We sell to prosthetics clinics through dealers. We need a powered partial-hand prosthesis with four motorised fingers, worn on the remaining hand and forearm.
It is for people who have lost the four fingers of the right hand but kept thumb and wrist.

1. 100 hands a year, each made to a scan of one wearer. Works cost up to 5,000 euros a hand; shared tooling up to 10,000 euros in all.
2. Reference limb: hand 69 x 35 mm at the thumb and 65 x 43 mm at its heel, ending about 40 mm behind the natural knuckles; forearm about 80 x 65 mm near the elbow end. The thumb, 26 x 22 mm at its root, stays free. Usable muscle signals lie 170 mm behind the knuckles, one on the back and one on the palm side.
3. At most 100 mm across the knuckles. Fingers at most 115 mm from knuckle axis to tip, the little finger 105 mm. Nothing further than 290 mm behind the knuckles. At most 750 g with battery.
4. A free finger closes 90 degrees at the knuckle within 1.2 s and curls as it closes.
5. Each larger fingertip lifts 0.55 kg, the little one 0.3 kg.
6. A grip holds without current. Any one locked finger bears 25 N at its straight tip, or 50 N at its middle joint (a bag's handle).
7. 7.4 V supply, to suit our chargers; the motors draw at most 16 W together at rated grip. One charge lasts 12 hours with 500 grips.
8. The wrist bends 50 degrees toward the palm.
9. Skin contact to ISO 10993-5 and -10. Sweat must not reach the electrics.
10. The wearer puts it on alone, with the other hand.
11. A dealer exchanges a finger on site with hand tools.
12. We have a limb-fitting workshop, a machine shop and an assembly bench. Suppliers cover casting, moulding, printing, laminating, sheet metal, gears, springs, textiles and circuit boards.

## Design

**What a finger has to carry**

The tip load acts about 98 mm from the knuckle axis of a long finger and 40 mm from its middle joint. If one motor closes both joints, and the middle one turns 1.09 times as far, the lever is 98 + 1.09 x 40 = 141.6 mm. Lifting 0.55 kg then asks 5.4 N x 0.1416 m = 0.76 N m at the knuckle. The little finger, 9 mm shorter, needs 0.39 N m for its 0.3 kg.

Locked, 25 N at the tip puts about 3.5 N m on the knuckle's gear. A 50 N bag at the middle joint gives 50 x 0.058 = 2.9 N m. So the structure sees over four times the lifting torque, and the lock matters more than the motor.

**Where four motors fit**

Only about 40 mm lie between the knuckles and the end of the hand. A 10 mm gearmotor strong enough for the job is 41 mm long before any joint or mounting, so the palm is out. Motors on the forearm would need four pull cables across a moving wrist. Each finger therefore carries its own motor in its first segment, and the knuckle keeps only the last gears.

The little finger's tube ends 34 mm from the knuckle axis. The large motor would reach 37 mm, so this finger gets a shorter motor of half the power. All four fingers share one knuckle; only tube, sleeve and cover come in three lengths. That keeps batches at 400 and serves the cost aim.

**A knuckle that locks itself**

Spur gears with a brake would need room and current. A worm does both jobs. The wheel is fixed to the hand, and the worm, carried by the finger, walks round it. The motor lies along the finger, so a pair of stock mitre gears turns the drive to the upright worm.

The ratio is 64 (planetary head) x 1 x 25 = 1600. At 85 degrees a second the motor runs at 85 x 1600 / 6 = 22,700 rpm, which 7.4 V gives a free finger. The large motor makes 2.8 mN m/A. With 22 % efficiency through the train, its 1 A limit gives 2.8 x 1600 x 0.22 = 986 mN m, taken as 0.98 N m. The small one gives 0.48 N m at 0.49 A. Rated torques are 0.6 and 0.3 N m, so the payload alone is lifted above rating and below peak, for the length of one stroke.

The lead angle is atan(0.6 / 7) = 4.9 degrees. The greased worm's efficiency is put at 33 %; below half, a worm can't be driven backwards. The wheel is phosphor bronze, module 0.6 and 4 mm wide, throated so that its teeth bear along a line. The worm is hardened 420 steel. Its thread is thinned so that the softer teeth can be 0.25 mm thicker.

**Curling without a second motor**

A rigid link on a 6 mm crank would keep only 6 x cos 45 = 4.2 mm of lever at the ends of a 90 degree swing. A tendon nearly keeps its lever. It winds on a round bump on the fixed wheel as the knuckle closes, and pulls the fingertip round; a spring opens it. The levers of 6 and, on average, 5.5 mm give the ratio of 1.09.

On the straight finger the tip's lever is 5.2 mm, so at 25 N the tendon carries 25 x 40 / 5.2 = 192 N. A 0.8 mm loop of UHMWPE fibre holds 700 N and bends over a 3.2 mm roller, which would soon fatigue steel rope. An M1.6 screw in the tip sets its length, 3.6 degrees at the fingertip for each turn.

**Soft over the wrist, hard round the hand**

A rigid forearm shell would stop the wrist. A single soft one would let the fingers tilt. So there are three layers. A 2 mm silicone liner lies on the skin. A rigid cup, 2 mm thick with a 4.5 mm front wall, holds the fingers through an aluminium plate. A 2 mm silicone socket covers both. The cup is cut open round the thumb and its ball.

Carbon laminate would make a stiffer cup, but each would be laid up by hand. Sintered nylon comes straight from the wearer's scan, holes included.

The zip runs up the little-finger side, close to the plane about which the wrist bends, so bending hardly stretches it. The liner stays unslit to keep sweat inside and thins to a 0.7 mm gusset under the zip.

**Processes for a hundred hands**

Moulds for the nylon pieces would use up the tooling money several times over. Base, housing, hinge piece, tip shell, sleeves, cup and cases are sintered PA12, and holes that take pins are sized afterwards. Brackets, tubes and tip cores are milled aluminium, kept to shapes that a few set-ups reach. Only silicone gets tools: lasting ones for the three cover lengths, and shells printed for each wearer for liner and socket.

Gearmotors, mitre gears, pins, screws, electrodes, zip, pack and switch are bought.

**Power, signals and leads**

At rated torque the motors draw 3 x 0.612 + 0.306 = 2.14 A, or 15.9 W. At their limits they take 3.5 A, behind 5 A fuses. A grip and its release cost about 2.2 A s: 0.4 A for 2.1 s of travel, and two stalls of 0.2 s at 3.5 A. Five hundred make 310 mAh. The logic takes 30 mA x 12 h = 360 mAh. A new 800 mAh pack covers both on paper.

Pack, controller and switch lie on the forearm between liner and socket. The board senses stall from motor current, which saves an encoder in each finger. Motor leads pass close to each knuckle axis and cross the wrist in loose waves with 26 mm to spare. Just under 26 mm from the wrist's axis, that allows 58 degrees.

**Building and mending it**

The gear bracket is filled first, then tube and housing go on. The tendon is hung on the wheel, and the knuckle is joined by a push-fit spindle that a set screw keeps. Sleeve, hinge piece and tip follow, and the finger is tried alone. Fingers go on the plate, the plate on the cup, the cup on the liner. Electrics are laid and plugged, and the socket is drawn over. The finger covers go on last.

To exchange a finger, the dealer takes off the socket, peels the plug's seal, takes the plug off the lead's end, frees the lead from its tape and silicone saddles, unscrews the cup from the liner, and reaches two screws through holes in the cup.

**Check against the brief**

1. Cost: not costed; a hand and its tooling both need quotes before release. Sintering, one shared knuckle, stock gears and the nylon cup serve it.
2. Limb: met. The room is 69 x 35 and 65 x 43 mm at the hand and about 79 x 65 mm on the forearm, but for pads over the anchors that press in by 1.1 mm and the electrodes, whose contacts press in by 2.1 mm. The thumb opening is about 29 x 24 mm, and the electrodes lie at 169 and 172 mm.
3. Size: met. About 90 mm across the knuckles, fingers of up to 104 mm, the little one 95 mm, rim about 263 mm behind the knuckles. Mass: estimated at 650 g, to be weighed.
4. Closing: met by calculation at 7.4 V, 90 / 85 = 1.06 s. With the pack at 6.6 V and 0.1 A drawn, the little finger needs 1.2 s plus run-up, so the voltage at which closing is barred must rise.
5. Lifting: not shown. 0.76 of 0.98 and 0.39 of 0.48 N m leave out the finger's weight, spring and cover, on an estimated efficiency. Measure single strokes; if a finger stalls, its current limit must rise. Lifted without end, the payloads fall to 0.43 and 0.23 kg.
6. Holding: to be tested. At 25 N I estimate 150 MPa in each of two meshing wheel teeth. Twice that leaves little to spare, and they are the weak spot of the load path. Before release, fix the bronze's temper and work out one tooth under the full load; if it yields, the teeth must be coarser, as a wheel much wider than 4 mm would reach past the worm.
7. Supply: open. 15.9 W passes by under 1 %, on the estimated efficiency; measure it, and cut the rated current if it exceeds 16 W. Running time: about 670 of 800 mAh by calculation, to be tested. Aged to 80 %, the pack holds 640 mAh, so it must be larger, or be renewed while it still gives 670 mAh above the raised voltage of point 4.
8. Wrist: the leads allow 58 degrees; the silicone is to be tested.
9. Skin contact and sweat: to be tested. The liner is open at the thumb and the electrodes, which need seals if sweat passes there. The knuckles are not sealed, so this is no hand for wet work.
10. Putting it on: to be tested.
11. Exchange: to be tested. It is laid out for hand tools, but seal, tape and saddles must be renewed, and the new finger's plug is fitted on site.
12. Workshops: met. Pieces are milled, turned, printed or moulded in your shops or by your suppliers, who also make the worm gears, springs and circuit boards; the rest is bought.

One more point stays open. The leads flex tightly at the knuckles and need a life test before release; if they break, they must get a wider bend there.

What can't stay is that there is no emergency stop besides the main switch: it halts the motors, but the worms stay locked on whatever, or whoever, is in the grip. Before any wearer gets a hand, the fingers need a tested release that the wearer's other hand can work under load, without current or tools, and that never drops a bag by itself; it may cost width and mass. The model still lacks this release.

design.py (build123d, millimetres) builds the pieces and their assembly, and ends with product, the parts list, where each made piece names the folder of its shop programs. Its other words: bodies: what moves as one, the first standing still; joins: how the copies of a body hold; cables: drawn only; order: each copy with the way it comes from, and how far; show: about six seconds of the product at work; stands: false if it is held, hung or bolted down; in_place: wound, tied or threaded where it sits; yearly: how many are made in a year; spec: the ratings, loads, sizes and flows of such a product; harnesses: wires and cables with their ends, holds and runs, cut to length. Part 1 of 3:

FILE: design.py
"""Powered partial-hand prosthesis, right: four motorised fingers on a zipped silicone forearm socket."""
import functools
import math
from bisect import bisect

from build123d import *


# ---- Fingers. A finger's frame: origin on the spindle, X toward the tip, Z toward the back of the hand
FINGERS = {  # spindle's middle, fan toward the thumb, size
    "little": ((-31.6, 3, 42), 2.5, "short"),
    "ring": ((-10.6, -2, 44), 6, "long"),
    "middle": ((14.3, -3, 44), 7.5, "long"),
    "index": ((35.1, -0.5, 42.5), 9, "medium"),
}
SIZES = {"short": (34, 16.5, "small"), "medium": (39, 9.5, "large"), "long": (43, 8.5, "large")}  # tube's end, cover's start, motor
LEAN = 24  # an open finger leans toward the palm from its base
KNUCKLE_RANGE = 90
SPINDLE_D, SPINDLE_L, SPINDLE_SLIP, LEAD_IN = 4, 18, 0.01, 0.3
SPINDLE_GROOVE, SET_SCREW = (3.6, 2.2), (2, 4)  # diameter and length

# Gearmotor
MOTOR_D, MOTOR_Z, MOTOR_FACE, GEARHEAD_L = 10, 13.5, -4, 16.6
MOTOR_L = {"small": 17, "large": 24.6}
MOTOR_SCREW_Y, PILOT_D = 3.7, 3
SHAFT_D, SHAFT_FLAT = 2, 0.75  # flat: from the axis
# Both motors are wound for the pack: 2.8 mN m/A, 3.3 and 7.6 ohm. A free finger draws under 0.1 A, so 7.4 V gives over 22,700 rpm: 85 degrees a second.
# Peak: the driver's current limit x 2.8 mN m/A x 1600 x 22 % (gearhead 73, bevels 92, greased worm 33)
MOTOR_RATINGS = {"large": (0.6, 0.98, 1), "small": (0.3, 0.48, 0.49)}  # N m rated and peak at the knuckle, current limit

# Bevel pair and worm drive
PRESSURE_ANGLE = 20
BEVEL_MODULE, BEVEL_TEETH, BEVEL_BACKLASH = 0.5, 14, 0.05
BEVEL_TOE, BEVEL_BACK, BEVEL_HUB, BEVEL_HUB_D = 2.7, 4, 4.8, 4  # from the apex
MODULE, WHEEL_TEETH, WHEEL_W, BACKLASH, THROAT_R = 0.6, 25, 4, 0.08, 4.5
TOOTH_GAIN = 0.25  # the bronze teeth are so much thicker, and the hardened worm's thread so much thinner, than half the pitch
WORM_PITCH_D, WORM_L, WORM_BORE, WORM_FLAT, WORM_PLAY = 7, 8, 3.5, 1.35, 0.05
WORM_X = -(MODULE * WHEEL_TEETH + WORM_PITCH_D) / 2
WORM_D, WORM_ROOT_D, WORM_LEAD = WORM_PITCH_D + 2 * MODULE, WORM_PITCH_D - 2.5 * MODULE, math.pi * MODULE
WORM_GAP = WORM_LEAD / 2 + TOOTH_GAIN - 2.5 * MODULE * math.tan(math.radians(PRESSURE_ANGLE))  # at the root
LEAD_ANGLE = math.degrees(math.atan(MODULE / WORM_PITCH_D))  # under 5 degrees: the worm holds the grip without current
WHEEL_D = MODULE * (WHEEL_TEETH + 2)
CHORD, CHORD_ANGLE, SECTOR_FRONT, FRONT_ANGLES = 5.5, 250, 6.4, (335, 25)  # the sector's flats: one bears on its root, two pass outside the bump
BUMP_R, BUMP_H, BUMP_BACK, BUMP_NOSE = 5.6, 1.3, -2.8, 2
WHEEL_PIN_AT, WHEEL_PIN_D, WHEEL_PIN_L = (-4.5, 0), 2, 5
JOURNAL_D, BUSH_D, BUSH_L, WASHER_T = 2.5, 4, 3, 0.5
PRESS, RUN, NYLON_RUN = 0.02, 0.03, 0.3  # interference and running clearance in metal; play between sintered faces
SIZING = 0.04  # pin holes in nylon are drawn as sintered, so much under their drill or reamer
PIN_GRIP, KNURL_L = 0.1, 2.4  # a knurl is so much over its drilled hole, a coiled pin half as much
ROOT_SIDES, ROOT_T, ROOT_SCREW_X, WHEEL_GRIP, WHEEL_HEAD_D = (-3.1, 1.9), 3.6, -16.2, 3, 3.4

# Gear bracket
BRACKET_W, BRACKET_SLOT, BRACKET_BACK, BRACKET_TOP = 11.6, 6.8, -14.3, 18.2
LIMB_T, LIMB_Z, SPINE_X, SLOT_X, SLOT_Z = 2, 4.55, -6.6, -7.7, 8.4
BOSS_R, TONGUE_X, TONGUE_Z, CORNER_R = 3.6, 3.5, 9, 1.6
SIDE_SCREW = (1, 7)

# Motor tube and sleeve
TUBE_W, TUBE_H, TUBE_R, TUBE_Z = 14, 16, 3, 12
CHANNEL_W, CHANNEL_Z, RECESS_X, NOTCH_L, NOTCH_Z, POCKET_R = 10, 7.7, 6.2, 9, 10.5, 2.6  # ways for tendon and leads
RECESS_W, RECESS_Z = BRACKET_W + 0.1, TONGUE_Z + 0.05
END_SCREW_Y, END_SCREW_Z, END_TAP, END_DRILL = 5, 18, 4.5, 5.6
SEAM_X, SEAM_W, SEAM_DEPTH = 11, 0.4, 0.25  # round the bare stretch of the short tube
SLEEVE_T = 1
LEAD_BOSS, LEAD_BOSS_BACK, STOP_LUG = (2.7, 5.5), 2, (-2.3, 8.5)

# Knuckle housing and base
HOUSING_W, HOUSING_R, HOUSING_CORNER, HOUSING_FRONT, GAP = 17.6, 21.5, 5.8, 5, 0.15
HOOD_TAIL_R, HOOD_TAIL_ANGLE = 9, 28  # toward the base the hood curves in
APRON_R, APRON_T, APRON_ANGLE = 17.4, 1, 38
BEAD_L, BEAD_H = 1.4, 0.2  # round the housing's mouth
LUG_R, CHEEK_Y, LEDGE_X = 4.4, 6, (-12.3, -6)
BASE_L, BASE_TOP, BASE_BOTTOM, BASE_FOOT_W, BASE_WALL, BASE_FLOOR = 25, 9, -12, 14, 6, -8.5
BASE_SCREWS, LEAD_HOLE, LEAD_HOLE_D, GROMMET_L, GROMMET_BORE = (4, -7.5), (3.6, -4.4), 2.4, 4, 1.4

# Middle joint and tip, from the hinge pin
HINGE_L, FLANGE_T, FORK_IN, FORK_OUT, FORK_R, HINGE_PIN_D = 15, 2.5, 3.1, 6, 6.7, 2
ROLLER_AT, ROLLER_D, ROLLER_L, ROLLER_PIN_D, ROLLER_BORE = (-10.5, -6.6), 3.2, 5.8, 1.5, 1.6
ROLLER_LUG_R, FORK_THROAT = 2, -5
TANG_W, TANG_H, TANG_R, TANG_L = 1.5, 3.6, 0.5, 5  # two tangs of the hinge piece lie in the tube's channel
TANG_PIN_AT, TANG_PIN_D = (-17.3, -6.2), 1.5
CORE_W, CORE_WEB, CORE_L, DRUM_R, EYE_BUSH_D = 5.8, 2.5, 26.6, 4.8, 3
CORE_BACK = [(-6, 3.5), (2, 2.25), (3.9, 0.65)]  # over the eye, clear of the spring through the whole bend
CORE_NOSE, NOSE_Z, TROUGH_Z, TROUGH_W = 3.5, (-5.5, 1.4), -1.4, 3.3
HORN_AT, HORN_R, REBATE_R = (7.2, -3.5), 1.6, 0.8  # the horn turns the tendon from the drum to its clevis
TENDON_D, TENDON_Y, TENDON_LEVER = 0.8, -CORE_WEB / 2, 5.5  # lever: the mean over the bend, on drum and horn
CLEVIS_W, CLEVIS_L, CLEVIS_SLOT, CLEVIS_EYE = 3.2, 9, (1.5, 3.6), 1.7
CLEVIS_PIN_D, CLEVIS_PIN_L, CLEVIS_PLAY = 1.5, 3.5, 0.05
ADJUSTER_Z, ADJUSTER_LEAN, ADJUSTER_L, ADJUSTER_HEAD, CLEVIS_BACK = -3.4, 5.5, 10, 1.6, 6  # the clevis goes 1.6 tighter and 2 slacker; a turn is 3.6 degrees at the tip
COUPLING = (BUMP_R + TENDON_D / 2) / TENDON_LEVER
SPRING_NEAR, SPRING_FAR, SPRING_PIN_D = (4.9, 2.2), (25, 0.2), 1
SPRING_D, SPRING_WIRE, SPRING_COILS, SPRING_FREE = 2.8, 0.35, 38, 18  # 1 N open; 3.1 N and 1050 MPa in the hooks closed
HOOK_REACH = (SPRING_PIN_D + SPRING_WIRE) / 2  # each hook passes behind its pin
SPRING_FITTED = math.dist(SPRING_NEAR, SPRING_FAR) + 2 * HOOK_REACH
TIP_SCREWS, TIP_SCREW_SEAT, TIP_RECESS_W = [(12.5, -2.4), (17.5, -2.9)], 6.6, 4.2
POCKET_TOP = 5.8  # in the tip shell, over the spring
SHELL_MOUTH = [(13.5, -12), (13.5, -5.1), (10.5, -5.1), (7.5, -2.8), (2, -2.8)]  # cut back on the palm side for the fold of the cover
HINGE_PINS = [((0, 0), HINGE_PIN_D), (ROLLER_AT, ROLLER_PIN_D), (TANG_PIN_AT, TANG_PIN_D), (SPRING_NEAR, SPRING_PIN_D)]
FINGER_ROWS = [  # the hard finger under its cover: x, width, palm side, back, corner radius
    (-52, 16, -9, 9, 4), (-12, 16, -9, 9, 4), (-7, 16.8, -8.8, 8.2, 4), (0, 17.8, -7.3, 7.3, 4), (6, 16.8, -7.1, 6.6, 4),
    (12, 14.8, -7.2, 5.6, 4), (20, 13.8, -7.6, 4.4, 4.2), (28, 13.6, -8.8, 2.4, 4.2), (33, 13, -11.4, -0.5, 4.2),
    (38, 12.4, -13.9, -4.9, 3.7), (42, 10, -14.4, -8.2, 2.7), (44.5, 3, -12.8, -11, 0.7)]
COVER_T, CUFF, CUFF_L, CUFF_R = 1.4, 0.5, 7, 1.2
CUFF_BEAD, COVER_STRETCH = 1.5, 0.03  # a bead hooks behind the sleeve, and the cover is moulded so much tighter than sleeve and tip
CREASE_X, CREASE_L, CREASE_T, CREASE_BELLY = 1, 12, 0.6, 2.2  # under the middle joint it is a thin pleat that folds outward
NAIL_X, NAIL, NAIL_DEPTH = 39, (4.6, 4.2), 0.3  # half length and half width
WRINKLES, WRINKLE_W, WRINKLE_Z, WRINKLE_LEAN = (26, 28.2, 30.4), 0.8, -3.5, 20  # across the back of the end joint

# ---- Socket. A place on it is (y, angle): along the arm, and round it from the thumb side over the back
WALL, LINER_T, FRAME_T, BOND = 2, 2, 2, 0.1
SOCKET_ROWS = [  # y, little-finger side, thumb side, palm, widest level, back, fullness of the back and of the palm (2 is an ellipse)
    (-4, -43.5, 46.5, 24, 46, 68, 5, 6), (13, -43.5, 44.5, 23, 45.5, 68, 4.8, 6), (30, -42, 40.5, 22.5, 45.5, 69, 3.6, 5.5),
    (48, -41.5, 40, 21, 45.5, 69, 3, 3.4), (64, -39.5, 40.5, 15, 44, 69, 2.7, 2.8), (76, -39.5, 38, 14, 43, 69.2, 2.6, 2.6),
    (90, -45, 33, 15, 43, 68.5, 2.3, 2.4), (110, -55, 26, 16.5, 43, 69.5, 2.2, 2.3), (123, -61.5, 16.5, 16, 43.5, 71, 2.1, 2.2),
    (133, -66.5, 10, 15, 43.5, 72, 2.1, 2.2), (147, -72.5, 4.5, 13, 43, 73.5, 2.1, 2.3), (166, -79.5, 1.5, 11.5, 43, 76.5, 2.1, 2.5),
    (205, -91.5, -4, 11, 42, 81, 2.15, 2.6), (235, -99, -9, 10.5, 42, 83.5, 2.2, 2.6), (268, -105, -14, 8, 42, 84, 2.2, 2.5)]
FLEXOR, EXTENSOR, JUNCTION = (169, -53), (172, 104), (166, 71)
RIDGES = {  # fullness, and the path: y, angle, half width at the foot, height
    "main": (3.4, [(46, 76, 11, 7), (62, 81, 10, 6.5), (80, 84, 9.5, 6.5), (110, 80, 9.5, 6.5), (140, 73, 9.5, 7), (*JUNCTION, 9.5, 7)]),
    "supply": (3.4, [(*JUNCTION, 8.5, 5), (187, 74, 8, 4.5), (214, 71, 8, 5)]),
    "spur": (3.8, [(*JUNCTION, 9, 6.5), (167, 91, 9, 6.5), (*EXTENSOR, 13, 7)]),
    "branch": (3.4, [(*JUNCTION, 9.5, 6.5), (171, 50, 9.5, 6), (169, 25, 9.5, 7), (165, 0, 10, 8.5), (163, -24, 10, 7), (157, -50, 10, 6)]),
    "switch pocket": (5, [(218, 75, 11, 7.5), (220, 66, 11, 7.5), (233, 66, 11, 7), (232, 73, 11, 7), (218, 75, 11, 7.5)]),
    "battery pocket": (3.8, [(y, angle, 18, height) for y, angle, height in (
        (198, 0, 13.6), (239, 0, 13.4), (239, -32, 14.5), (198, -33, 14.5), (198, 0, 13.6), (198, -14, 14), (239, -14, 14))]),
    "pocket shoulder": (2, [(205, 28, 16, 4), (244, 30, 18, 6), (243, 15, 20, 10), (241, 0, 18, 9), (205, 2, 22, 6), (205, 14, 24, 6), (238, 14, 22, 9)]),
    "battery lead": (3, [(168, -12, 10, 6), (195, -17, 9, 7)]),
    "plug bay": (4, [(186, -22, 12, 7), (180, -40, 18, 7), (*FLEXOR, 22, 7), (162, -80, 21, 7), (162, -116, 21, 7), (175, -70, 18, 7),
                     (200, -56, 20, 9), (226, -58, 20, 9.5)]),
    "controller pocket": (5, [(179, -90, 24, 10.4), (218, -90, 24, 10.2), (213, -115, 24, 11), (175, -117, 24, 11.8), (179, -90, 24, 10.4)]),
    "outer web": (2, [(-4, 137, 8, -4), (6, 136, 8, -3.5), (28, 132, 8, 0)]),
    "middle web": (2, [(-4, 90, 11, -4.5), (6, 90, 11, -4), (30, 90, 9, 0)]),
    "inner web": (2, [(-4, 44, 8, -4), (6, 45, 8, -3.5), (26, 48, 8, 0)]),
}
SEAMS = {  # where the sheets of silicone meet, on the outside only; paths as for the ridges
    "wrist": (2, [(115, 60, 4, -0.2), (114, 54, 4, -0.7), (112, 46, 4, -0.7), (110, 38, 4, -0.7), (108, 15, 4, 0)]),
    "fairing": (2, [(86, 158, 6, 0), (92, 148, 6, -0.2), (101, 133, 6, -0.4), (106, 107, 6, -0.3)]),
    "switch pocket": (2, [(223, 54, 4, -0.2), (240, 54, 4, -0.6), (256, 56, 4, -0.2)]),
    "battery pocket": (2, [(240, 41, 4, 0), (233, 38, 4, -0.5), (217, 27, 4, -0.6), (199, 12, 4, -0.5), (184, 4, 4, 0)]),
}
SECTION_ANGLES = [*range(-156, 162, 3), *range(162, 204, 6)]
SCALLOPS = [(-46, 7), (-32.3, 9.5), (-20.5, 3), (-10.4, 5), (1, 1), (14, 3.6), (23.5, 2), (34, 5.6), (49, 5)]  # the fairing's edge from above
SCALLOP_Z, SCALLOP_RAKE = 66, 0.22
LIP_T, LIP_L = 1.3, 22  # the fairing thins toward its edge, to clear the hoods
RIM = [(-110, 217), (-66, 242), (-30, 257.5), (12, 259)]  # from above: a line, then an arc
THUMB = Plane((42, 51, 37), z_dir=(0.95, -0.32, -0.35), x_dir=(0.32, 0.95, 0))
THUMB_ROWS = [(-21, 16.5, 14), (-10, 16.5, 14), (-4, 16.8, 14.3), (0, 18, 15.5)]  # the flared lip: along its axis, half length, half height
ANCHORS = [(93, 127), (159, 120), (221, 126)]
ANCHOR_HEAD_D, ANCHOR_HEAD_T = 7, 0.8
ANCHOR_L, ANCHOR_FLANGE_T, ANCHOR_BARREL_D, ANCHOR_GRIP = 3.5, 0.7, 4.5, 1.2  # grip: from the liner to the screw's head
ANCHOR_FLANGES = {"socket": (12, 4.1), "frame": (13, 4.7)}  # diameter, and the radius on which its holes lie
SHOULDER_D, SPIGOT_L, SPIGOT_PLAY, FRAME_NIP = 7, 1.1, 0.2, 0.1  # the screw nips the frame on the anchor's shoulder, then seats on its spigot
ANCHOR_KEYS, ANCHOR_KEY_D = 6, 2  # holes in the flange, through which the silicone knits
ANCHOR_PAD, ELECTRODE_PAD = (15, 3.1), (19, 2.8)  # the liner is thicker there: diameter and thickness
ZIP_ANGLE, ZIP_START, ZIP_END, ZIP_SLIT, ZIP_PITCH, ZIP_CHAIN = 168, 72, 224, 10, 2.4, 5.4
ZIP_TAPE_W, ZIP_TAPE, ZIP_CORE = 28, (1.2, 1.7), 1.8  # the tape lies between these depths in the wall
ZIP_TROUGH, GUSSET_T = (1.5, 16), 0.7  # under the zip the liner sinks (depth, half angle), and thins to a gusset that stretches for donning
HAND_ROWS = [(30, 2.1, 6), (50, 2.1, 0), (76, 2.1, 0), (86, 0, 0), (268, 0, 0)]  # the liner gives way: y, to the frame, to the leads
LINER_DEPTH = WALL + BOND

FRAME_FRONT, FRAME_END, FRAME_WALL = 34.5, 74, 4.5
THENAR = Plane((35, 54, 40), z_dir=(-0.1, 1, -0.2), x_dir=(1, 0.1, 0))  # the cut-out for the thumb and its ball, open toward the wrist
THENAR_R, THENAR_FLARE = 16.5, [(19.5, 14), (27, 31)]  # radius, and how far along
FRAME_ANCHORS, KEY_HOLE_D = [(66, 66), (66, 114), (66, 250), (66, 290)], 3.5
TONGUE, TONGUE_SCREW = (24, 24, 5.5), (18, -87)  # the frame reaches under the two middle bases, and takes a screw through the socket's palm
PLATE_T, PLATE_Z, PLATE_H, PLATE_FEET, FOOT_W, FOOT_SCREWS, FOOT_DRILL = 3, 31, 21, (-22, 21), 6, (36, 47), 5.5
PLUG_HOLE_D = 4.2
BOARD_L, BOARD_W, BOARD_T, BOARD_R = 52, 34, 1, 2
BOARD_HOLES, BOARD_HOLE_D, POST_D, INSERT_D = [(-10, 0), (22.5, -13.5), (22.5, 13.5)], 2.4, 6, 3
MOTOR_SOCKETS, SUPPLY_SOCKET, ELECTRODE_SOCKETS = (12.8, 6.4, 0, -6.4, -12.8), 9, (-2, -9.5)  # along the edge toward the wrist, and toward the thumb
WINDOWS = {"motor": (4.6, 3.4), "electrode": (5.6, 3.4), "supply": (11, 5.6)}  # for the plugs: width, and height over the board
PLUGS = {"motor": (3.2, 3, 1.45), "electrode": (4.2, 3, 1.45), "supply": (10, 4.7, 2.85)}  # width, height, and the middle's height over the board
SEAL_T, SEAL_LAP, SEAL_LIP = 1.2, (1.5, 0.7), 0.5  # sealant over each window: how thick, how far onto the case beside and above it, and how far in over the plug's back
BUZZER_AT, SOUND_HOLE_D, VENT = (12.7, -11.6), 3, (7, 0.2)  # a watertight cloth covers the case's sound hole
CASE_SITE, CASE_T, CASE_PLAY, BOARD_Z, CASE_H = (197, -102), 1.2, 0.3, 1.7, 9.8
CASE, CASE_R = (BOARD_L + 2 * (CASE_PLAY + CASE_T), BOARD_W + 2 * (CASE_PLAY + CASE_T), CASE_H), BOARD_R + CASE_PLAY + CASE_T
LEADS = {"little": (15, 47, 63, 20), "ring": (31, 40, 45, 24), "middle": (31, 40, 40, 29), "index": (30, 41, 58, 35)}  # free lengths: tube, knuckle, hand, plug
GATHER = (5, 37, 65.1)  # where the four leads meet, on the frame's front edge
WRIST_WAVES, WAVE_START, WAVE_L, WAVE_SWING, WRIST_LEADS = 4, 48, 24, 4, 144  # they cross the wrist in loose waves: 26 mm to spare, for 58 degrees of bend
PACK_SITE, PACK, CRADLE_T, CRADLE_H = (218, -13.5), (50, 30, 10), 1.3, 2
PACK_BED, BED_ROWS, BED_ANGLE = 2.8, [(30, 0), (172, 0), (194, 1), (268, 1)], 34  # the liner is so much thicker round the pack, whose cradle is sunk into it
GUARD_T, GUARD_R, GUARD_PLAY, GUARD_FLOOR, GUARD_HIP, GUARD_ROOF = 1.5, 2, 0.3, 1, 6, (1.2, 3.2)  # the roof is crowned: at its eaves, in its middle
SWELL, PACK_PAD, LEAD_NOTCH = 1.4, (4, 24), (6, 6.5)  # free room over the cells; a foam strip holds each end of the pack
GUARD_ROOM = (PACK[0] + 2 * GUARD_PLAY, PACK[1] + 2 * GUARD_PLAY, PACK[2] + SWELL)
GUARD = (GUARD_ROOM[0] + 2 * GUARD_T, GUARD_ROOM[1] + 2 * GUARD_T, GUARD_ROOM[2] + GUARD_ROOF[1])
SWITCH_SITE, SWITCH_BOX = (225, 70), (22, 14, 6)
PORT, PORT_D, PORT_L = Plane((7.5, 3, 3), z_dir=(-0.1, 0.96, 0.26)), 6.5, 11
PORT_NUT = (7.5, 1.8, 1.2)  # across flats, thickness, and how far behind the mouth
KNOB = Pos(-3, 10, 3.8)
ELECTRODE, ELECTRODE_RIM, ELECTRODE_GRIP = (15, 9), 1.2, 0.4  # its waist, the rims on both sides of the liner, and how much smaller the window is
ELECTRODE_FACE, ELECTRODE_WAIST, ELECTRODE_BACK, ELECTRODE_FOAM = 0.8, 3.1, 2, (8, 4.6)


SIDE = Plane.XZ  # a finger seen from its side
LOW = (Align.CENTER, Align.CENTER, Align.MIN)
HIGH = (Align.CENTER, Align.CENTER, Align.MAX)


def polar(radius, angle):
    return radius * math.cos(math.radians(angle)), radius * math.sin(math.radians(angle))


def between(rows, x):
    """The sizes of a table at x, on curves that pass through its rows and never overshoot them."""
    k = min(max(bisect([r[0] for r in rows], x) - 1, 0), len(rows) - 2)
    step = rows[k + 1][0] - rows[k][0]
    t = (x - rows[k][0]) / step

    def slope(j, i):
        p, q = ((rows[n + 1][i] - rows[n][i]) / (rows[n + 1][0] - rows[n][0]) for n in (max(j - 1, 0), min(j, len(rows) - 2)))
        return 2 * p * q / (p + q) if p * q > 0 else 0

    return [(1 - t) ** 2 * ((1 + 2 * t) * rows[k][i] + t * step * slope(k, i))
            + t * t * ((3 - 2 * t) * rows[k + 1][i] + (t - 1) * step * slope(k + 1, i)) for i in range(1, len(rows[0]))]


def plateau(off, half, power=6):
    """1 in the middle, falling smoothly to 0 beyond half to either side."""
    return 1 / (1 + (off / half) ** power)


def block(x0, x1, y0, y1, z0, z1):
    return Solid.make_box(x1 - x0, y1 - y0, z1 - z0, Plane((x0, y0, z0)))


def cross_hole(at, d):
    """A hole through a finger from side to side."""
    return Solid.make_cylinder(d / 2, 30, Plane((at[0], -15, at[1]), z_dir=(0, 1, 0)))


def sunk_hole(seat, depth, d=1.8, head=3.1, above=2):
    """A hole for a countersunk screw whose head lies in the plane seat."""
    with BuildPart() as hole:
        with BuildSketch(Plane.XZ):
            Polygon((0, -depth), (d / 2, -depth), (d / 2, (d - head) / 2), (head / 2, 0), (head / 2, above), (0, above), align=None)
        revolve(axis=Axis.Z)
    return seat.location * hole.part


def half_tooth(module, teeth, backlash, radius):
    """Half the angle, in degrees, that an involute tooth spans at a radius."""
    pitch, alpha = module * teeth / 2, math.radians(PRESSURE_ANGLE)
    there = math.acos(min(pitch * math.cos(alpha) / radius, 1))
    return math.degrees((math.pi * module / 2 - backlash) / (2 * pitch) + math.tan(alpha) - alpha - math.tan(there) + there)


def toothed(flank, teeth, z):
    """The outline of a gear at height z, from one flank: (radius, half angle) from root to tip. A tooth lies on +X."""
    sides = [[Vector(*polar(r, 360 * k / teeth + way * a), z) for r, a in flank[::-way]] for k in range(teeth) for way in (-1, 1)]
    lands = [Edge.make_line(a[-1], b[0]) for a, b in zip(sides, sides[1:] + sides[:1])]
    return Wire([edge for side, land in zip(sides, lands) for edge in (Edge.make_spline(side), land)])


@functools.cache
def finger_body(start, grow=0.0, cuff=0.0, cover=None):
    """The finger's outer form from start to the tip, grown all round; cover: as the "outside" or the "inside" of its cover."""
    tip = FINGER_ROWS[-1][0]
    count = round((tip - 6 - start) / 3)
    stations = [start + (tip - 6 - start) * k / count for k in range(count)] + [tip - d for d in (6, 4, 2.5, 1.3, 0.5, 0)]
    with BuildPart() as body:
        for x in stations:
            width, palm, back, corner = between(FINGER_ROWS, x)
            ahead = 0.95 * grow * max(1 - (tip - x) / 6, 0) ** 2
            aside, joint = math.sqrt(grow ** 2 - ahead ** 2), plateau(x - CREASE_X, CREASE_L, 10)
            if cover:
                palm -= CREASE_BELLY * max(1 - ((x - CREASE_X) / CREASE_L) ** 2, 0) ** 2
            if cover == "inside":
                palm -= (COVER_T - CREASE_T) * joint
                aside -= COVER_STRETCH * width / 2 * (1 - joint)
            with BuildSketch(Plane.YZ.offset(x + ahead)):
                with Locations((0, (palm + back) / 2)):
                    RectangleRounded(width + 2 * aside + 2 * cuff * plateau(x - start, CUFF_L), back - palm + 2 * aside, corner + aside)
        loft()
    return body.part


# ---- Knuckle

def spindle_hole(width, d):
    """Through a piece of that width, with its lead-in on the side that the spindle enters."""
    return sunk_hole(Plane((0, width / 2, 0), z_dir=(0, 1, 0)), width, d, SPINDLE_D + 2 * LEAD_IN)


def make_knuckle_base():
    """Stands along X with its foot at -BASE_L; two cheeks carry the spindle, the floor the wheel's root, and a ledge stops the opening finger."""
    ledge = -LIMB_Z - BUSH_L - 0.1
    with BuildPart() as base:
        with BuildSketch(SIDE) as outline:
            Polygon((-BASE_L, BASE_BOTTOM), (-4.5, BASE_BOTTOM), (-2.1, -7.5), (2.7, -3.4), (0, 0),
                    (-BASE_TOP / math.tan(math.radians(LEAN)), BASE_TOP), (-BASE_L, BASE_TOP), align=None)
            fillet(outline.vertices().group_by(Axis.Y)[0].sort_by(Axis.X)[-1], 4)
            Circle(LUG_R)
        extrude(amount=SPINDLE_L / 2, both=True)
        add(block(BASE_WALL - BASE_L, 10, -CHEEK_Y, CHEEK_Y, BASE_FLOOR, 15), mode=Mode.SUBTRACT)
        add(block(*LEDGE_X, -CHEEK_Y, ROOT_SIDES[0] - NYLON_RUN, -15.5, ledge).rotate(Axis.Y, LEAN))
        for x, width in ((-BASE_L, BASE_FOOT_W), (-10.5, SPINDLE_L + 0.2), (6, SPINDLE_L + 0.2)):
            with BuildSketch(Plane.YZ.offset(x)):
                with Locations((0, (BASE_TOP + BASE_BOTTOM) / 2)):
                    RectangleRounded(width, BASE_TOP - BASE_BOTTOM + 0.2, 3)
        loft(ruled=True, mode=Mode.INTERSECT)
        with Locations(ROOT_SEAT):  # way in for the wheel screw
            Cylinder(WHEEL_HEAD_D / 2 + GAP, 12, align=LOW, mode=Mode.SUBTRACT)
        add([spindle_hole(SPINDLE_L, SPINDLE_D + SPINDLE_SLIP - SIZING), sunk_hole(TAIL_SEAT, 4, 2.4, 3.8)], mode=Mode.SUBTRACT)
        with BuildSketch(Plane.YZ.offset(-BASE_L)):
            with Locations(*[(0, z) for z in BASE_SCREWS]):
                Circle(2)  # heat-set inserts M3
            with Locations(LEAD_HOLE):
                Circle(LEAD_HOLE_D / 2)
        extrude(amount=BASE_WALL, mode=Mode.SUBTRACT)
    return base.part


def root_outline():
    """The wheel's root from its side: a face for the wheel's flat, and a tail along the base's floor."""
    (x, z), (dx, dz) = polar(CHORD, CHORD_ANGLE - LEAN), polar(4.4, CHORD_ANGLE - LEAN + 90)
    end, top = BASE_WALL - BASE_L + NYLON_RUN, BASE_FLOOR + ROOT_T
    with BuildSketch() as outline:
        Polygon((end, BASE_FLOOR), (-2.4, BASE_FLOOR), (x + dx, z + dz), (x - dx, z - dz), (-7.8, -1.6), (-9.3, top), (end, top), align=None)
        fillet(outline.vertices().sort_by_distance((-9.3, top, 0))[0], CORNER_R)
    return outline.sketch


def make_wheel_root():
    """Takes the wheel's torque into the nylon base over a long lever"""
    with BuildPart() as root:
        extrude(SIDE.offset(-ROOT_SIDES[1]) * root_outline(), ROOT_SIDES[1] - ROOT_SIDES[0], dir=(0, -1, 0))
        with BuildSketch(Plane(ROOT_SEAT)):  # the seat of the screw's head, open to one side
            with Locations((0, -WHEEL_HEAD_D / 2)):
                SlotCenterToCenter(WHEEL_HEAD_D, WHEEL_HEAD_D, rotation=90)
        extrude(amount=8, mode=Mode.SUBTRACT)
        with Locations(ROOT_SEAT):
            Hole(0.9)
        with Locations(TAIL_SEAT):
            Cylinder(1, 10, align=HIGH, mode=Mode.SUBTRACT)
    return root.part


def throat(z):
    """How far the wheel's teeth rise at z from its middle, as they curve round the worm."""
    return THROAT_R - math.sqrt(THROAT_R ** 2 - z ** 2)


def wheel_section(z):
    root, thicker = WHEEL_D / 2 - 2.25 * MODULE + throat(z), 2 * throat(z) * math.tan(math.radians(PRESSURE_ANGLE))
    radii = [root + 2.25 * MODULE * k / 5 for k in range(6)]
    twist = math.degrees(z * math.tan(math.radians(LEAD_ANGLE)) / (MODULE * WHEEL_TEETH / 2))
    return toothed([(r, half_tooth(MODULE, WHEEL_TEETH, BACKLASH - TOOTH_GAIN - thicker, r)) for r in radii], WHEEL_TEETH, z).rotate(Axis.Z, 180 + twist)


def make_wheel_sector():
    """Axis Z. The fixed worm wheel, throated so that its teeth bear along a line, with the bump on which the tendon winds."""
    flats = [Plane(Rot(0, 0, angle) * Plane.YZ.offset(far).location) for far, angle in ((CHORD, CHORD_ANGLE), *[(SECTOR_FRONT, a) for a in FRONT_ANGLES])]
    with BuildPart() as wheel:
        add(Solid.make_loft([wheel_section(WHEEL_W * k / 4) for k in range(-2, 3)]))
        with BuildSketch(Plane.XY.offset(WHEEL_W / 2)) as bump:
            Circle(BUMP_R)
            with Locations((BUMP_BACK - 10, 0)):
                Rectangle(20, 20, mode=Mode.SUBTRACT)
            fillet(bump.vertices().sort_by(Axis.Y)[-1], BUMP_NOSE)
        extrude(amount=BUMP_H)
        for flat in flats:
            split(bisect_by=flat, keep=Keep.BOTTOM)
        with Locations(Plane((0, 0, -WHEEL_W / 2), z_dir=(0, 0, -1))):
            CounterSinkHole((SPINDLE_D + SPINDLE_SLIP) / 2, SPINDLE_D / 2 + LEAD_IN, counter_sink_angle=90)
        with Locations(WHEEL_PIN_AT):
            Hole(WHEEL_PIN_D / 2)
        with Locations(flats[0]):
            Cylinder(0.8, CHORD, align=HIGH, mode=Mode.SUBTRACT)
        with Locations(flats[1]):
            Cylinder(SET_SCREW[0] / 2, SECTOR_FRONT, align=HIGH, mode=Mode.SUBTRACT)
    return wheel.part


def hood_body(width, less, corner):
    """The hood's outside or, so much smaller, its room: an arc about the spindle that ends in a tighter one."""
    radius, tail, turn = HOUSING_R - less, HOOD_TAIL_R - less, 180 - HOOD_TAIL_ANGLE
    with BuildPart() as body:
        with BuildSketch(SIDE):
            with BuildLine():
                back = CenterArc((0, 0), radius, 90, turn - 90)
                end = CenterArc(polar(radius - tail, turn), tail, turn, 2 * HOOD_TAIL_ANGLE)
                foot = end @ 1 + (end % 1) * 15
                Polyline(end @ 1, foot, (HOUSING_FRONT, foot.Y), (HOUSING_FRONT, radius), back @ 0)
            make_face()
        extrude(amount=width / 2, both=True)
        fillet([e for e in body.edges() if abs(e.center().Y) > 1 and e.center().Z > foot.Y + 1 and e.center().X < HOUSING_FRONT - 1], corner)
        split(bisect_by=Plane.XY.offset(NYLON_RUN))
    return body.part


def worm_apron():
    """Boxes the worm in between the bracket's limbs, and runs on inside the base, so that it still roofs the mesh in a fist"""
    half, limb, front = CHEEK_Y - NYLON_RUN, BRACKET_BACK - NYLON_RUN, SPINE_X - NYLON_RUN
    sill, under = NYLON_RUN + APRON_T, NYLON_RUN - LIMB_Z
    with BuildPart() as apron:
        with BuildSketch(SIDE):
            Circle(APRON_R)
            Circle(APRON_R - APRON_T, mode=Mode.SUBTRACT)
            Polygon((0, 0), (0, sill), (-30, sill), polar(30, 180 + APRON_ANGLE), align=None, mode=Mode.INTERSECT)
        extrude(amount=half, both=True)
        with BuildSketch(SIDE.offset(half - APRON_T), SIDE.offset(-half)):
            Polygon((front, sill), (-20, sill), (-20, -10), (limb, -10), (limb, under), (front - 1, under), (front, under + 1), align=None)
            Circle(APRON_R, mode=Mode.INTERSECT)
        extrude(amount=APRON_T)
        add(block(-20, 0, ROOT_SIDES[1], CHEEK_Y, -20, -LIMB_Z - BUSH_L), mode=Mode.SUBTRACT)  # the motor leads pass here
    return apron.part


def make_knuckle_housing():
    """The olive hood. It turns close under the fairing, and its rounded tail leads it back in."""
    top, pad = TUBE_Z + TUBE_H / 2 + GAP, BRACKET_W / 2 + GAP
    with BuildPart() as room:
        add(hood_body(TUBE_W + 2 * GAP, HOUSING_R - top, TUBE_R + GAP))
        with BuildSketch(Plane.YZ.offset(MOTOR_FACE - GAP)) as mouth:
            Rectangle(TUBE_W + 2 * GAP, top, align=(Align.CENTER, Align.MIN))
            fillet(mouth.vertices().group_by(Axis.Y)[-1], TUBE_R + GAP)
        extrude(amount=HOUSING_FRONT - MOTOR_FACE + GAP)
        for side in (-1, 1):  # a pad that bears on the bracket's side, and a sill that meets the apron
            add([block(-10, MOTOR_FACE - NYLON_RUN, *sorted((side * pad, side * 10)), 0, 7),
                 block(-20, SPINE_X - NYLON_RUN, *sorted((side * (CHEEK_Y - NYLON_RUN - APRON_T), side * 10)), 0, NYLON_RUN + APRON_T)], mode=Mode.SUBTRACT)
    with BuildPart() as housing:
        add(hood_body(HOUSING_W, 0, HOUSING_CORNER))
        with BuildSketch(Plane.YZ.offset(HOUSING_FRONT)) as bead:
            Rectangle(HOUSING_W + 2 * BEAD_H, HOUSING_R + BEAD_H, align=(Align.CENTER, Align.MIN))
            fillet(bead.vertices().group_by(Axis.Y)[-1], HOUSING_CORNER + BEAD_H)
        extrude(amount=-BEAD_L)
        fillet([e for e in housing.faces().sort_by(Axis.X)[-1].edges() if e.center().Z > 1], 0.8)
        add([room.part, block(0, 10, -10, 10, -5, LUG_R + NYLON_RUN), cross_hole((0, 0), 2 * (LUG_R + NYLON_RUN))], mode=Mode.SUBTRACT)
        add(worm_apron())
        add([sunk_hole(seat, 2) for seat in SIDE_SEATS], mode=Mode.SUBTRACT)
    return housing.part


def bracket_outline():
    """The bracket from its side: one limb on the gearhead, one under the bevel, one under the worm."""
    outer, back = LIMB_Z + BUSH_L, MOTOR_FACE - LIMB_T
    inside = [(SPINE_X, -LIMB_Z), (SPINE_X, LIMB_Z), (back, outer)]
    with BuildSketch() as outline:
        Polygon((BRACKET_BACK, -outer), (-3.4, -outer), (BOSS_R - 2, -BOSS_R), (TONGUE_X, 2 - BOSS_R), (TONGUE_X, TONGUE_Z),
                (MOTOR_FACE, TONGUE_Z), (MOTOR_FACE, BRACKET_TOP), (back, BRACKET_TOP), inside[2], (BRACKET_BACK, outer),
                (BRACKET_BACK, LIMB_Z), inside[1], inside[0], (BRACKET_BACK, -LIMB_Z), align=None)
        fillet([v for v in outline.vertices() if any(math.dist((v.X, v.Y), p) < 0.01 for p in inside)], CORNER_R)
    return outline.sketch


def make_gear_bracket():
    with BuildPart() as bracket:
        extrude(SIDE * bracket_outline(), BRACKET_W / 2, both=True)
        with BuildSketch(Plane.YZ.offset(SLOT_X)):
            with Locations((0, SLOT_Z - 15)):
                RectangleRounded(BRACKET_SLOT, 30, POCKET_R)
        extrude(amount=15, mode=Mode.SUBTRACT)
        add(block(MOTOR_FACE, 10, -BRACKET_SLOT / 2, BRACKET_SLOT / 2, 0, 20), mode=Mode.SUBTRACT)
        with Locations((WORM_X, 0, 0)):
            Cylinder(BUSH_D / 2, 20, mode=Mode.SUBTRACT)
        add([spindle_hole(BRACKET_W, SPINDLE_D + RUN), cross_hole(SIDE_SCREW, 1.6)], mode=Mode.SUBTRACT)
        with Locations(MOTOR_AT):
            Cylinder(PILOT_D / 2, LIMB_T, align=HIGH, mode=Mode.SUBTRACT)
        add([sunk_hole(seat, LIMB_T) for seat in MOTOR_SEATS], mode=Mode.SUBTRACT)
    return bracket.part


def make_worm():
    """Axis Z, one start, right hand; a gap faces +X at z = 0. It slides onto its shaft, which drives it by a flat."""
    root, out = WORM_ROOT_D / 2, WORM_D / 2 + 0.1
    mouth = WORM_GAP / 2 + (out - root) * math.tan(math.radians(PRESSURE_ANGLE))
    with BuildPart() as groove:
        with BuildLine() as turn:
            Helix(WORM_LEAD, WORM_LEAD, WORM_PITCH_D / 2)
        with BuildSketch(Plane.XZ):
            Polygon((root, -WORM_GAP / 2), (out, -mouth), (out, mouth), (root, WORM_GAP / 2), align=None)
        sweep(path=turn.line, is_frenet=True)
    with BuildPart() as worm:
        Cylinder(WORM_D / 2, WORM_L, rotation=(0, 0, 100))
        for k in range(-3, 3):
            add(groove.part.moved(Pos(0, 0, k * WORM_LEAD)), mode=Mode.SUBTRACT)
        add(flatted(WORM_BORE, WORM_FLAT, -WORM_L, WORM_L), mode=Mode.SUBTRACT)
        with Locations(Plane((0, 0, -WORM_L / 2), z_dir=(0, 0, -1))):
            CounterSinkHole(1, WORM_BORE / 2 + LEAD_IN, counter_sink_angle=90)
    return worm.part


def worm_shaft_profile():
    """(radius, z) from the lower end up: journal, the worm's seat, journal, the bevel's seat."""
    journal, seat, end = (JOURNAL_D - RUN) / 2, (WORM_BORE - WORM_PLAY) / 2, (SHAFT_D - RUN) / 2
    foot, collar, hub, top = 0.15 - LIMB_Z - BUSH_L, WORM_L / 2 + 0.45, MOTOR_Z - BEVEL_HUB, MOTOR_Z - BEVEL_TOE
    return [(journal - 0.3, foot), (journal, foot + 0.3), (journal, -collar), (seat, 0.5 - collar), (seat, collar - 0.3), (journal, collar),
            (journal, hub), (end, hub), (end, top - 0.2), (end - 0.2, top)]


def make_worm_shaft():
    profile = worm_shaft_profile()
    with BuildPart() as shaft:
        with BuildSketch(Plane.XZ):
            Polygon((0, profile[0][1]), *profile, (0, profile[-1][1]), align=None)
        revolve(axis=Axis.Z)
        add(block(SHAFT_FLAT - RUN / 2, 2, -2, 2, MOTOR_Z - BEVEL_HUB, MOTOR_Z), mode=Mode.SUBTRACT)
        add(block(WORM_FLAT - WORM_PLAY / 2, 2, -2, 2, -LIMB_Z, LIMB_Z), mode=Mode.SUBTRACT)
    return shaft.part


def bush(bore, d, length):
    with BuildPart() as sleeve:
        Cylinder((d + PRESS) / 2, length, align=HIGH)
        chamfer(sleeve.edges().sort_by(Axis.Z)[-1], LEAD_IN)
        Hole(bore / 2)
    return sleeve.part


def make_worm_bush():
    return bush(JOURNAL_D, BUSH_D, BUSH_L)


def flatted(d, flat, z0, z1):
    """A shaft along Z with a flat toward +X."""
    return Solid.make_cylinder(d / 2, z1 - z0, Plane.XY.offset(z0)) - block(flat, d, -d, d, z0, z1)


# ---- First segment

def seam_floor():
    with BuildSketch(Plane.YZ.offset(SEAM_X)) as floor:
        with Locations((0, TUBE_Z)):
            RectangleRounded(TUBE_W - 2 * SEAM_DEPTH, TUBE_H - 2 * SEAM_DEPTH, TUBE_R - SEAM_DEPTH)
    return floor.sketch


def tang_pin_at(size):
    """Where the hinge piece is pinned to the tube, from the spindle."""
    return SIZES[size][0] + HINGE_L + TANG_PIN_AT[0], TUBE_Z + TANG_PIN_AT[1]


def make_motor_tube(size):
    end, bottom = SIZES[size][0], TUBE_Z - TUBE_H / 2
    with BuildPart() as tube:
        with BuildSketch(Plane.YZ.offset(MOTOR_FACE)):
            with Locations((0, TUBE_Z)):
                RectangleRounded(TUBE_W, TUBE_H, TUBE_R)
        extrude(amount=end - MOTOR_FACE)
        if size == "short":
            add(block(SEAM_X - SEAM_W, SEAM_X, -TUBE_W, TUBE_W, 0, 2 * TUBE_Z), mode=Mode.SUBTRACT)
            extrude(seam_floor(), -SEAM_W)
        with Locations(MOTOR_AT * Rot(180, 0, 0)):
            CounterSinkHole((MOTOR_D + RUN) / 2, MOTOR_D / 2 + 0.3, counter_sink_angle=90)
        add(block(MOTOR_FACE, end, -CHANNEL_W / 2, CHANNEL_W / 2, bottom, CHANNEL_Z), mode=Mode.SUBTRACT)
        for middle, width, ceiling in ((RECESS_X - 10, RECESS_W, RECESS_Z), (RECESS_X - 10, BRACKET_SLOT, NOTCH_Z),
                                       (end - NOTCH_L + 10, BRACKET_SLOT, NOTCH_Z)):
            with BuildSketch(Plane.XY.offset(bottom)):
                with Locations((middle, 0)):
                    RectangleRounded(20, width, POCKET_R)
            extrude(amount=ceiling - bottom, mode=Mode.SUBTRACT)
        add([cross_hole(SIDE_SCREW, 1.7), cross_hole(tang_pin_at(size), TANG_PIN_D)], mode=Mode.SUBTRACT)
        with BuildSketch(Plane.YZ.offset(end)):
            with Locations((-END_SCREW_Y, END_SCREW_Z), (END_SCREW_Y, END_SCREW_Z)):
                Circle(0.8)
        extrude(amount=-END_DRILL, mode=Mode.SUBTRACT)
    return tube.part


def make_sleeve(size):
    end, start, _ = SIZES[size]
    floor = TUBE_Z - TUBE_H / 2 - GAP
    with BuildPart() as sleeve:
        with BuildSketch(Plane.YZ.offset(start + CUFF_BEAD)):
            with Locations((0, TUBE_Z)):
                RectangleRounded(TUBE_W + 2 * SLEEVE_T, TUBE_H + 2 * SLEEVE_T, TUBE_R + SLEEVE_T)
                RectangleRounded(TUBE_W + 2 * GAP, TUBE_H + 2 * GAP, TUBE_R + GAP, mode=Mode.SUBTRACT)
        extrude(amount=end - start - CUFF_BEAD)
        chamfer(sleeve.faces().sort_by(Axis.X)[0].inner_wires()[0].edges(), 0.3)
        with BuildSketch(Plane.XY.offset(floor)):  # a lug stops in the tube's notch; the hinge piece shuts the sleeve in
            with Locations((end - NOTCH_L / 2, 0)):
                RectangleRounded(NOTCH_L - 2 * GAP, BRACKET_SLOT - 2 * GAP, POCKET_R - GAP)
            with Locations((end, STOP_LUG[0] + 10)):
                Rectangle(30, 20, mode=Mode.SUBTRACT)
        extrude(amount=STOP_LUG[1] - floor)
        with BuildSketch(Plane.YZ.offset(start + LEAD_BOSS_BACK)):  # a boss in the tube's channel holds the leads
            with Locations((LEAD_BOSS[0], LEAD_BOSS[1] - 0.05)):
                Rectangle(4, 4.1)
            with Locations(LEAD_BOSS):
                Circle(LEAD_HOLE_D / 2, mode=Mode.SUBTRACT)
        extrude(amount=GROMMET_L)
        add(cross_hole(tang_pin_at(size), TANG_PIN_D + 2 * NYLON_RUN), mode=Mode.SUBTRACT)  # way in and out for the tang pin
    return sleeve.part


# ---- Middle joint and tip: origin on the hinge pin

def make_hinge_piece():
    """Screwed to the tube at the back and pinned to it on the palm side, which a load in the crook of the finger pulls open."""
    face, lug = FLANGE_T - HINGE_L, (ROLLER_AT[0] + ROLLER_LUG_R, ROLLER_AT[1] - ROLLER_LUG_R)
    screws = [(y, END_SCREW_Z - TUBE_Z) for y in (-END_SCREW_Y, END_SCREW_Y)]
    with BuildPart() as hinge:
        with BuildSketch(SIDE) as outline:
            Polygon((face, lug[1]), lug, (lug[0], FORK_THROAT), (0, FORK_THROAT), (2.5, 0), (2.5, 7), (face, 8.6), align=None)
            fillet(outline.vertices().sort_by_distance((*lug, 0))[0], ROLLER_LUG_R)
            fillet(outline.vertices().sort_by_distance((lug[0], FORK_THROAT, 0))[0], 1.2)
            Circle(FORK_R)
        extrude(amount=FORK_OUT, both=True)
        with BuildSketch(SIDE):  # the fork's gap, under a hood
            Polygon((face, -10), (10, -10), (10, 5.9), (0, 5.9), (-6.2, 1), (-7, -3.4), (face, -3.4), align=None)
            Circle(FORK_R - 0.4)
        extrude(amount=FORK_IN, both=True, mode=Mode.SUBTRACT)
        with BuildSketch(Plane.YZ.offset(face)):  # channels for the key
            with Locations(*[(y, z + 2) for y, z in screws]):
                Rectangle(2 * (END_SCREW_Y - FORK_IN), 7.2)
        extrude(amount=25, mode=Mode.SUBTRACT)
        with BuildSketch(Plane.YZ.offset(-HINGE_L)):
            RectangleRounded(TUBE_W + 1.6, TUBE_H + 1.6, TUBE_R + 0.8)
            with Locations(*screws):
                Circle(0.9, mode=Mode.SUBTRACT)
            with Locations((TENDON_Y, -5)):
                Circle(1.4, mode=Mode.SUBTRACT)  # the tendon's eye
        extrude(amount=FLANGE_T)
        with BuildSketch(Plane.YZ.offset(-HINGE_L)):  # a pilot in the bore
            with Locations((0, MOTOR_Z - TUBE_Z)):
                Circle(MOTOR_D / 2 - 0.1)
            with Locations((0, -2)):
                Rectangle(12, 10, mode=Mode.SUBTRACT)
        extrude(amount=-1.5)
        chamfer(hinge.edges().group_by(Axis.X)[0], LEAD_IN)
        with BuildSketch(Plane.YZ.offset(-HINGE_L)):  # the tangs
            with Locations((0, TANG_PIN_AT[1])), GridLocations(BRACKET_SLOT + TANG_W, 0, 2, 1):
                RectangleRounded(TANG_W, TANG_H, TANG_R)
        extrude(amount=-TANG_L)
        chamfer(hinge.edges().group_by(Axis.X)[0], LEAD_IN)
        add([cross_hole(at, d - SIZING) for at, d in HINGE_PINS], mode=Mode.SUBTRACT)
    return hinge.part

def make_eye_bush():
    return bush(HINGE_PIN_D + RUN, EYE_BUSH_D, CORE_W)


def make_tendon_roller():
    with BuildPart() as roller:
        Cylinder(ROLLER_D / 2, ROLLER_L, align=HIGH)
        Hole(ROLLER_BORE / 2)
    return roller.part


def adjuster(along, up=0.0):
    """A point of the core's side, from the seat of the tendon's screw."""
    (x, z), (dx, dz) = polar(along, -ADJUSTER_LEAN), polar(up, 90 - ADJUSTER_LEAN)
    return CORE_L + x + dx, ADJUSTER_Z + z + dz


def core_outline():
    """The core from its side: the drum round the eye, a web under the spring, and a nose for the spring's far pin."""
    low, high, floor = (z - ADJUSTER_Z for z in (*NOSE_Z, TROUGH_Z))
    foot, ears = adjuster(-CORE_NOSE, floor - 0.2), [adjuster(0, high), adjuster(-CORE_NOSE, high)]
    with BuildSketch() as outline:
        Circle(DRUM_R)
        Polygon((0, -DRUM_R), adjuster(0, low), *ears, foot, CORE_BACK[-1], (0, 0), align=None)
        Polygon(*CORE_BACK, foot, (foot[0], 8), (CORE_BACK[0][0], 8), align=None, mode=Mode.SUBTRACT)
        for corner, radius in ((foot, CORNER_R), (CORE_BACK[-1], CORNER_R), (ears[0], 1), (ears[1], 0.8)):
            fillet(outline.vertices().sort_by_distance((*corner, 0))[0], radius)
    return outline.sketch


def core_islands():
    """What stands on the web, in the tendon's lane: the drum, and the horn, the clevis's rail and the nose in one."""
    rail = -CLEVIS_W / 2 - CLEVIS_PLAY
    start, corner = adjuster(HORN_AT[0] - CORE_L, rail), adjuster(-CORE_NOSE, rail)
    with BuildSketch() as islands:
        Polygon(start, (start[0], -8), (30, -8), (30, 8), adjuster(-CORE_NOSE, 10), corner, align=None)
        with Locations(HORN_AT):
            Circle(HORN_R)
        fillet([islands.vertices().sort_by_distance((*at, 0))[0] for at in (corner, (HORN_AT[0] + HORN_R, start[1]))], REBATE_R)
        Circle(DRUM_R)
        add(core_outline(), mode=Mode.INTERSECT)
    return islands.sketch


def make_tip_core():
    """The tendon is laid in from the open side, which the tip shell shuts"""
    with BuildPart() as core:
        extrude(SIDE.offset(-CORE_W / 2) * core_outline(), CORE_WEB, dir=(0, -1, 0))
        extrude(SIDE.offset(-CORE_W / 2) * core_islands(), CORE_W, dir=(0, -1, 0))
        with BuildSketch(Plane.XY.offset(TROUGH_Z)):  # the spring's trough
            with Locations((CORE_L, 0)):
                RectangleRounded(4 * CORE_NOSE, TROUGH_W, 1.5)
        extrude(amount=5, mode=Mode.SUBTRACT)
        add([cross_hole((0, 0), EYE_BUSH_D), cross_hole(SPRING_FAR, SPRING_PIN_D), *[cross_hole(at, 1.6) for at in TIP_SCREWS]], mode=Mode.SUBTRACT)
        with Locations(ADJUSTER_SEAT):
            Cylinder(0.85, CORE_NOSE + 0.5, align=HIGH, mode=Mode.SUBTRACT)
    return core.part


def make_tendon_clevis():
    """Axis Z, tapped from z = 0. The tendon's far eye hangs on a loose pin in its fork; the core's web and rail keep it from turning"""
    width, depth = CLEVIS_SLOT
    with BuildPart() as clevis:
        Box(CLEVIS_W, CLEVIS_W, CLEVIS_L, align=HIGH)
        Cylinder(0.8, CLEVIS_L - depth + 1, align=HIGH, mode=Mode.SUBTRACT)
        add([block(-CLEVIS_W, CLEVIS_W, -width / 2, width / 2, -CLEVIS_L, depth - CLEVIS_L),
             cross_hole((0, CLEVIS_EYE - CLEVIS_L), CLEVIS_PIN_D + CLEVIS_PLAY)], mode=Mode.SUBTRACT)
    return clevis.part


def make_tip_shell():
    """Middle and end segment in one, with the fixed bend; its ears cover the ends of the hinge pin."""
    with BuildPart() as shell:
        add(finger_body(-8))
        with BuildSketch(SIDE):
            Polygon((-10, -12), *SHELL_MOUTH, (2, 4), (7, 12), (-10, 12), align=None)
            Circle(FORK_R - 0.7, mode=Mode.SUBTRACT)
        extrude(amount=12, both=True, mode=Mode.SUBTRACT)
        with BuildSketch(SIDE):  # room for the fork over the whole bend
            Polygon((-10, -12), (7.2, -12), (7.2, 2), (5, 10), (-10, 10), align=None)
        extrude(amount=FORK_OUT + 0.25, both=True, mode=Mode.SUBTRACT)
        with BuildSketch(SIDE.offset(-CORE_W / 2)):  # pocket for core and spring; the core bears on the screws' side, and its end keeps the tendon screw on its seat
            floor, end = NOSE_Z[0] - GAP, [adjuster(ADJUSTER_HEAD + GAP, up) for up in (-2, 3.5)]
            Polygon((0, floor), (end[0][0], floor), end[1], (CORE_L + 0.6, NOSE_Z[1] + 0.2), (6, POCKET_TOP), (0, POCKET_TOP), align=None)
        extrude(amount=CORE_W + NYLON_RUN, mode=Mode.SUBTRACT)
        with BuildSketch(SIDE.offset(-TIP_SCREW_SEAT)):  # both heads lie in one oblong recess
            SlotCenterPoint([(a + b) / 2 for a, b in zip(*TIP_SCREWS)], TIP_SCREWS[1], TIP_RECESS_W)
        extrude(amount=-3, mode=Mode.SUBTRACT)
        add([sunk_hole(seat, 5) for seat in TIP_SEATS], mode=Mode.SUBTRACT)
    return shell.part


def cover_start(size):
    return SIZES[size][1] - SIZES[size][0] - HINGE_L


@functools.cache
def cover_outside(size):
    """The cover before it is hollowed, with its cuff, the wrinkles of the end joint and the bed of a nail."""
    with BuildPart() as nail:
        with BuildSketch(Plane.XY.offset(-11)):
            with Locations((NAIL_X, 0)):
                Ellipse(*NAIL)
        extrude(amount=14)
        split(bisect_by=Plane((NAIL_X, 0, -9), z_dir=(0.5, 0, 1)))
        with Locations(*[Pos(x, 0, WRINKLE_Z) * Rot(0, WRINKLE_LEAN, 0) for x in WRINKLES]):
            Box(WRINKLE_W, 20, 12, align=LOW)
        add(finger_body(22, COVER_T - NAIL_DEPTH), mode=Mode.SUBTRACT)
    with BuildPart() as outside:
        add(finger_body(cover_start(size), COVER_T, CUFF, "outside"))
        fillet(outside.faces().sort_by(Axis.X)[0].edges(), CUFF_R)
        add(nail.part, mode=Mode.SUBTRACT)
    return outside.part


def cover_room(size):
    """The cover's inside as moulded, with the mouth that its bead leaves."""
    with BuildPart() as room:
        add(finger_body(cover_start(size) + CUFF_BEAD, cover="inside"))
        with BuildSketch(Plane.YZ.offset(cover_start(size) + CUFF_BEAD)):
            RectangleRounded(TUBE_W + GAP, TUBE_H + GAP, TUBE_R)
        extrude(amount=-CUFF_BEAD - 1)
    return room.part


def make_finger_cover(size):
    with BuildPart() as cover:
        add(cover_outside(size))
        add(cover_room(size), mode=Mode.SUBTRACT)
    return cover.part


def make_return_spring():
    with BuildPart() as spring:
        Cylinder(SPRING_D / 2, SPRING_FITTED, align=LOW)
        Hole(SPRING_D / 2 - SPRING_WIRE)
        add([cross_hole((0, z), SPRING_PIN_D + PIN_GRIP / 2) for z in (HOOK_REACH, SPRING_FITTED - HOOK_REACH)], mode=Mode.SUBTRACT)
    return spring.part


# ---- Bought parts of the fingers

def make_gearmotor(motor):
    """Face at z = 0, planetary head and motor toward +Z, two solder tags at the far end."""
    length = GEARHEAD_L + MOTOR_L[motor]
    with BuildPart() as case:
        Cylinder(MOTOR_D / 2, GEARHEAD_L, align=LOW)
        Cylinder(MOTOR_D / 2 - 0.05, length, align=LOW)
        chamfer(case.edges().sort_by(Axis.Z)[-1], 0.3)
        Cylinder((PILOT_D - RUN) / 2, 1.2, align=HIGH)
        with Locations((0, -1.5, length), (0, 1.5, length)):
            Box(1.2, 0.3, 1.3, align=LOW)
        Cylinder(SHAFT_D / 2, 12, mode=Mode.SUBTRACT)
        with Locations((0, -MOTOR_SCREW_Y), (0, MOTOR_SCREW_Y)):
            Cylinder(0.8, 3, align=LOW, mode=Mode.SUBTRACT)
    return case.part


def make_gearmotor_shaft():
    apex = WORM_X - MOTOR_FACE
    with BuildPart() as shaft:
        add(flatted(SHAFT_D - RUN, SHAFT_FLAT - RUN / 2, apex + BEVEL_TOE, apex + BEVEL_HUB))
        with Locations((0, 0, apex + BEVEL_HUB)):
            Cylinder((SHAFT_D - RUN) / 2, 6 - apex - BEVEL_HUB, align=LOW)
    return shaft.part


def make_bevel_gear():
    """A stock mitre gear: apex at the origin, hub toward +Z."""
    pitch, lean = BEVEL_MODULE * BEVEL_TEETH / 2, math.sqrt(2)
    cone, tip = pitch * lean, BEVEL_MODULE / lean
    heights = [BEVEL_MODULE * (2.25 * k / 4 - 1.25) for k in range(5)]
    flank = [(math.tan(math.pi / 4 + math.atan(h / cone)), lean * half_tooth(BEVEL_MODULE, BEVEL_TEETH * lean, BEVEL_BACKLASH, cone + h)) for h in heights]
    with BuildPart() as gear:
        add(Solid.make_loft([toothed([(r * z, a) for r, a in flank], BEVEL_TEETH, z) for z in (1.8, 4.2)], ruled=True))
        with BuildSketch(Plane.XZ):
            Polygon((0, BEVEL_TOE), (1.9, BEVEL_TOE), (2.7, BEVEL_TOE - 0.8), (pitch + 2 * tip, pitch - 2 * tip),
                    (2 * pitch - BEVEL_BACK, BEVEL_BACK), (0, BEVEL_BACK), align=None)
        revolve(axis=Axis.Z, mode=Mode.INTERSECT)
        with Locations((0, 0, BEVEL_HUB)):
            Cylinder(BEVEL_HUB_D / 2, BEVEL_HUB - BEVEL_BACK, align=HIGH)
            CounterSinkHole(0.5, SHAFT_D / 2 + 0.1, counter_sink_angle=90)
        add(flatted(SHAFT_D, SHAFT_FLAT, 0, 6), mode=Mode.SUBTRACT)
    return gear.part


def make_pin(d, length, knurled=False):
    with BuildPart() as pin:
        Cylinder(d / 2, length, align=LOW)
        chamfer(pin.edges().filter_by(GeomType.CIRCLE), d / 10)
        if knurled:
            with BuildSketch(Plane.XY.offset(d / 8)):
                Polygon(*[polar((d + (-1) ** k * PIN_GRIP) / 2, 15 * k) for k in range(24)], align=None)
            extrude(amount=min(KNURL_L, length / 3))
    return pin.part


def make_spindle():
    """A push fit: the set screw in the wheel enters its groove, so the knuckle comes apart for a new tendon."""
    with BuildPart() as spindle:
        add(make_pin(SPINDLE_D, SPINDLE_L))
        with BuildSketch(Plane.XY.offset(SPINDLE_L / 2)):
            Circle(SPINDLE_D)
            Circle(SPINDLE_GROOVE[0] / 2, mode=Mode.SUBTRACT)
        extrude(amount=SPINDLE_GROOVE[1] / 2, both=True, mode=Mode.SUBTRACT)
    return spindle.part


def make_set_screw(d, length, key):
    with BuildPart() as screw:
        Cylinder(d / 2, length, align=HIGH)
        chamfer(screw.edges().sort_by(Axis.Z)[0], 0.12 * d)
        with BuildSketch():
            RegularPolygon(key / 2, 6, major_radius=False)
        extrude(amount=-0.6 * d, mode=Mode.SUBTRACT)
    return screw.part


def make_spring_pin(length):
    with BuildPart() as pin:
        add(make_pin(SPRING_PIN_D + PIN_GRIP / 2, length))
        Hole(SPRING_PIN_D / 4)
    return pin.part


def make_lead_grommet():
    """Its stem grips the leads in the base; its head lines the hole in the mounting plate."""
    with BuildPart() as grommet:
        Cylinder(LEAD_HOLE_D / 2, GROMMET_L, align=LOW)
        Cylinder(PLUG_HOLE_D / 2, PLATE_T, align=HIGH)
        chamfer(grommet.edges().sort_by(Axis.Z)[0], 0.4)
        Hole(GROMMET_BORE / 2)
    return grommet.part


def make_ring(bore, d, height, align=LOW):
    with BuildPart() as ring:
        Cylinder(d / 2, height, align=align)
        Hole(bore / 2)
    return ring.part
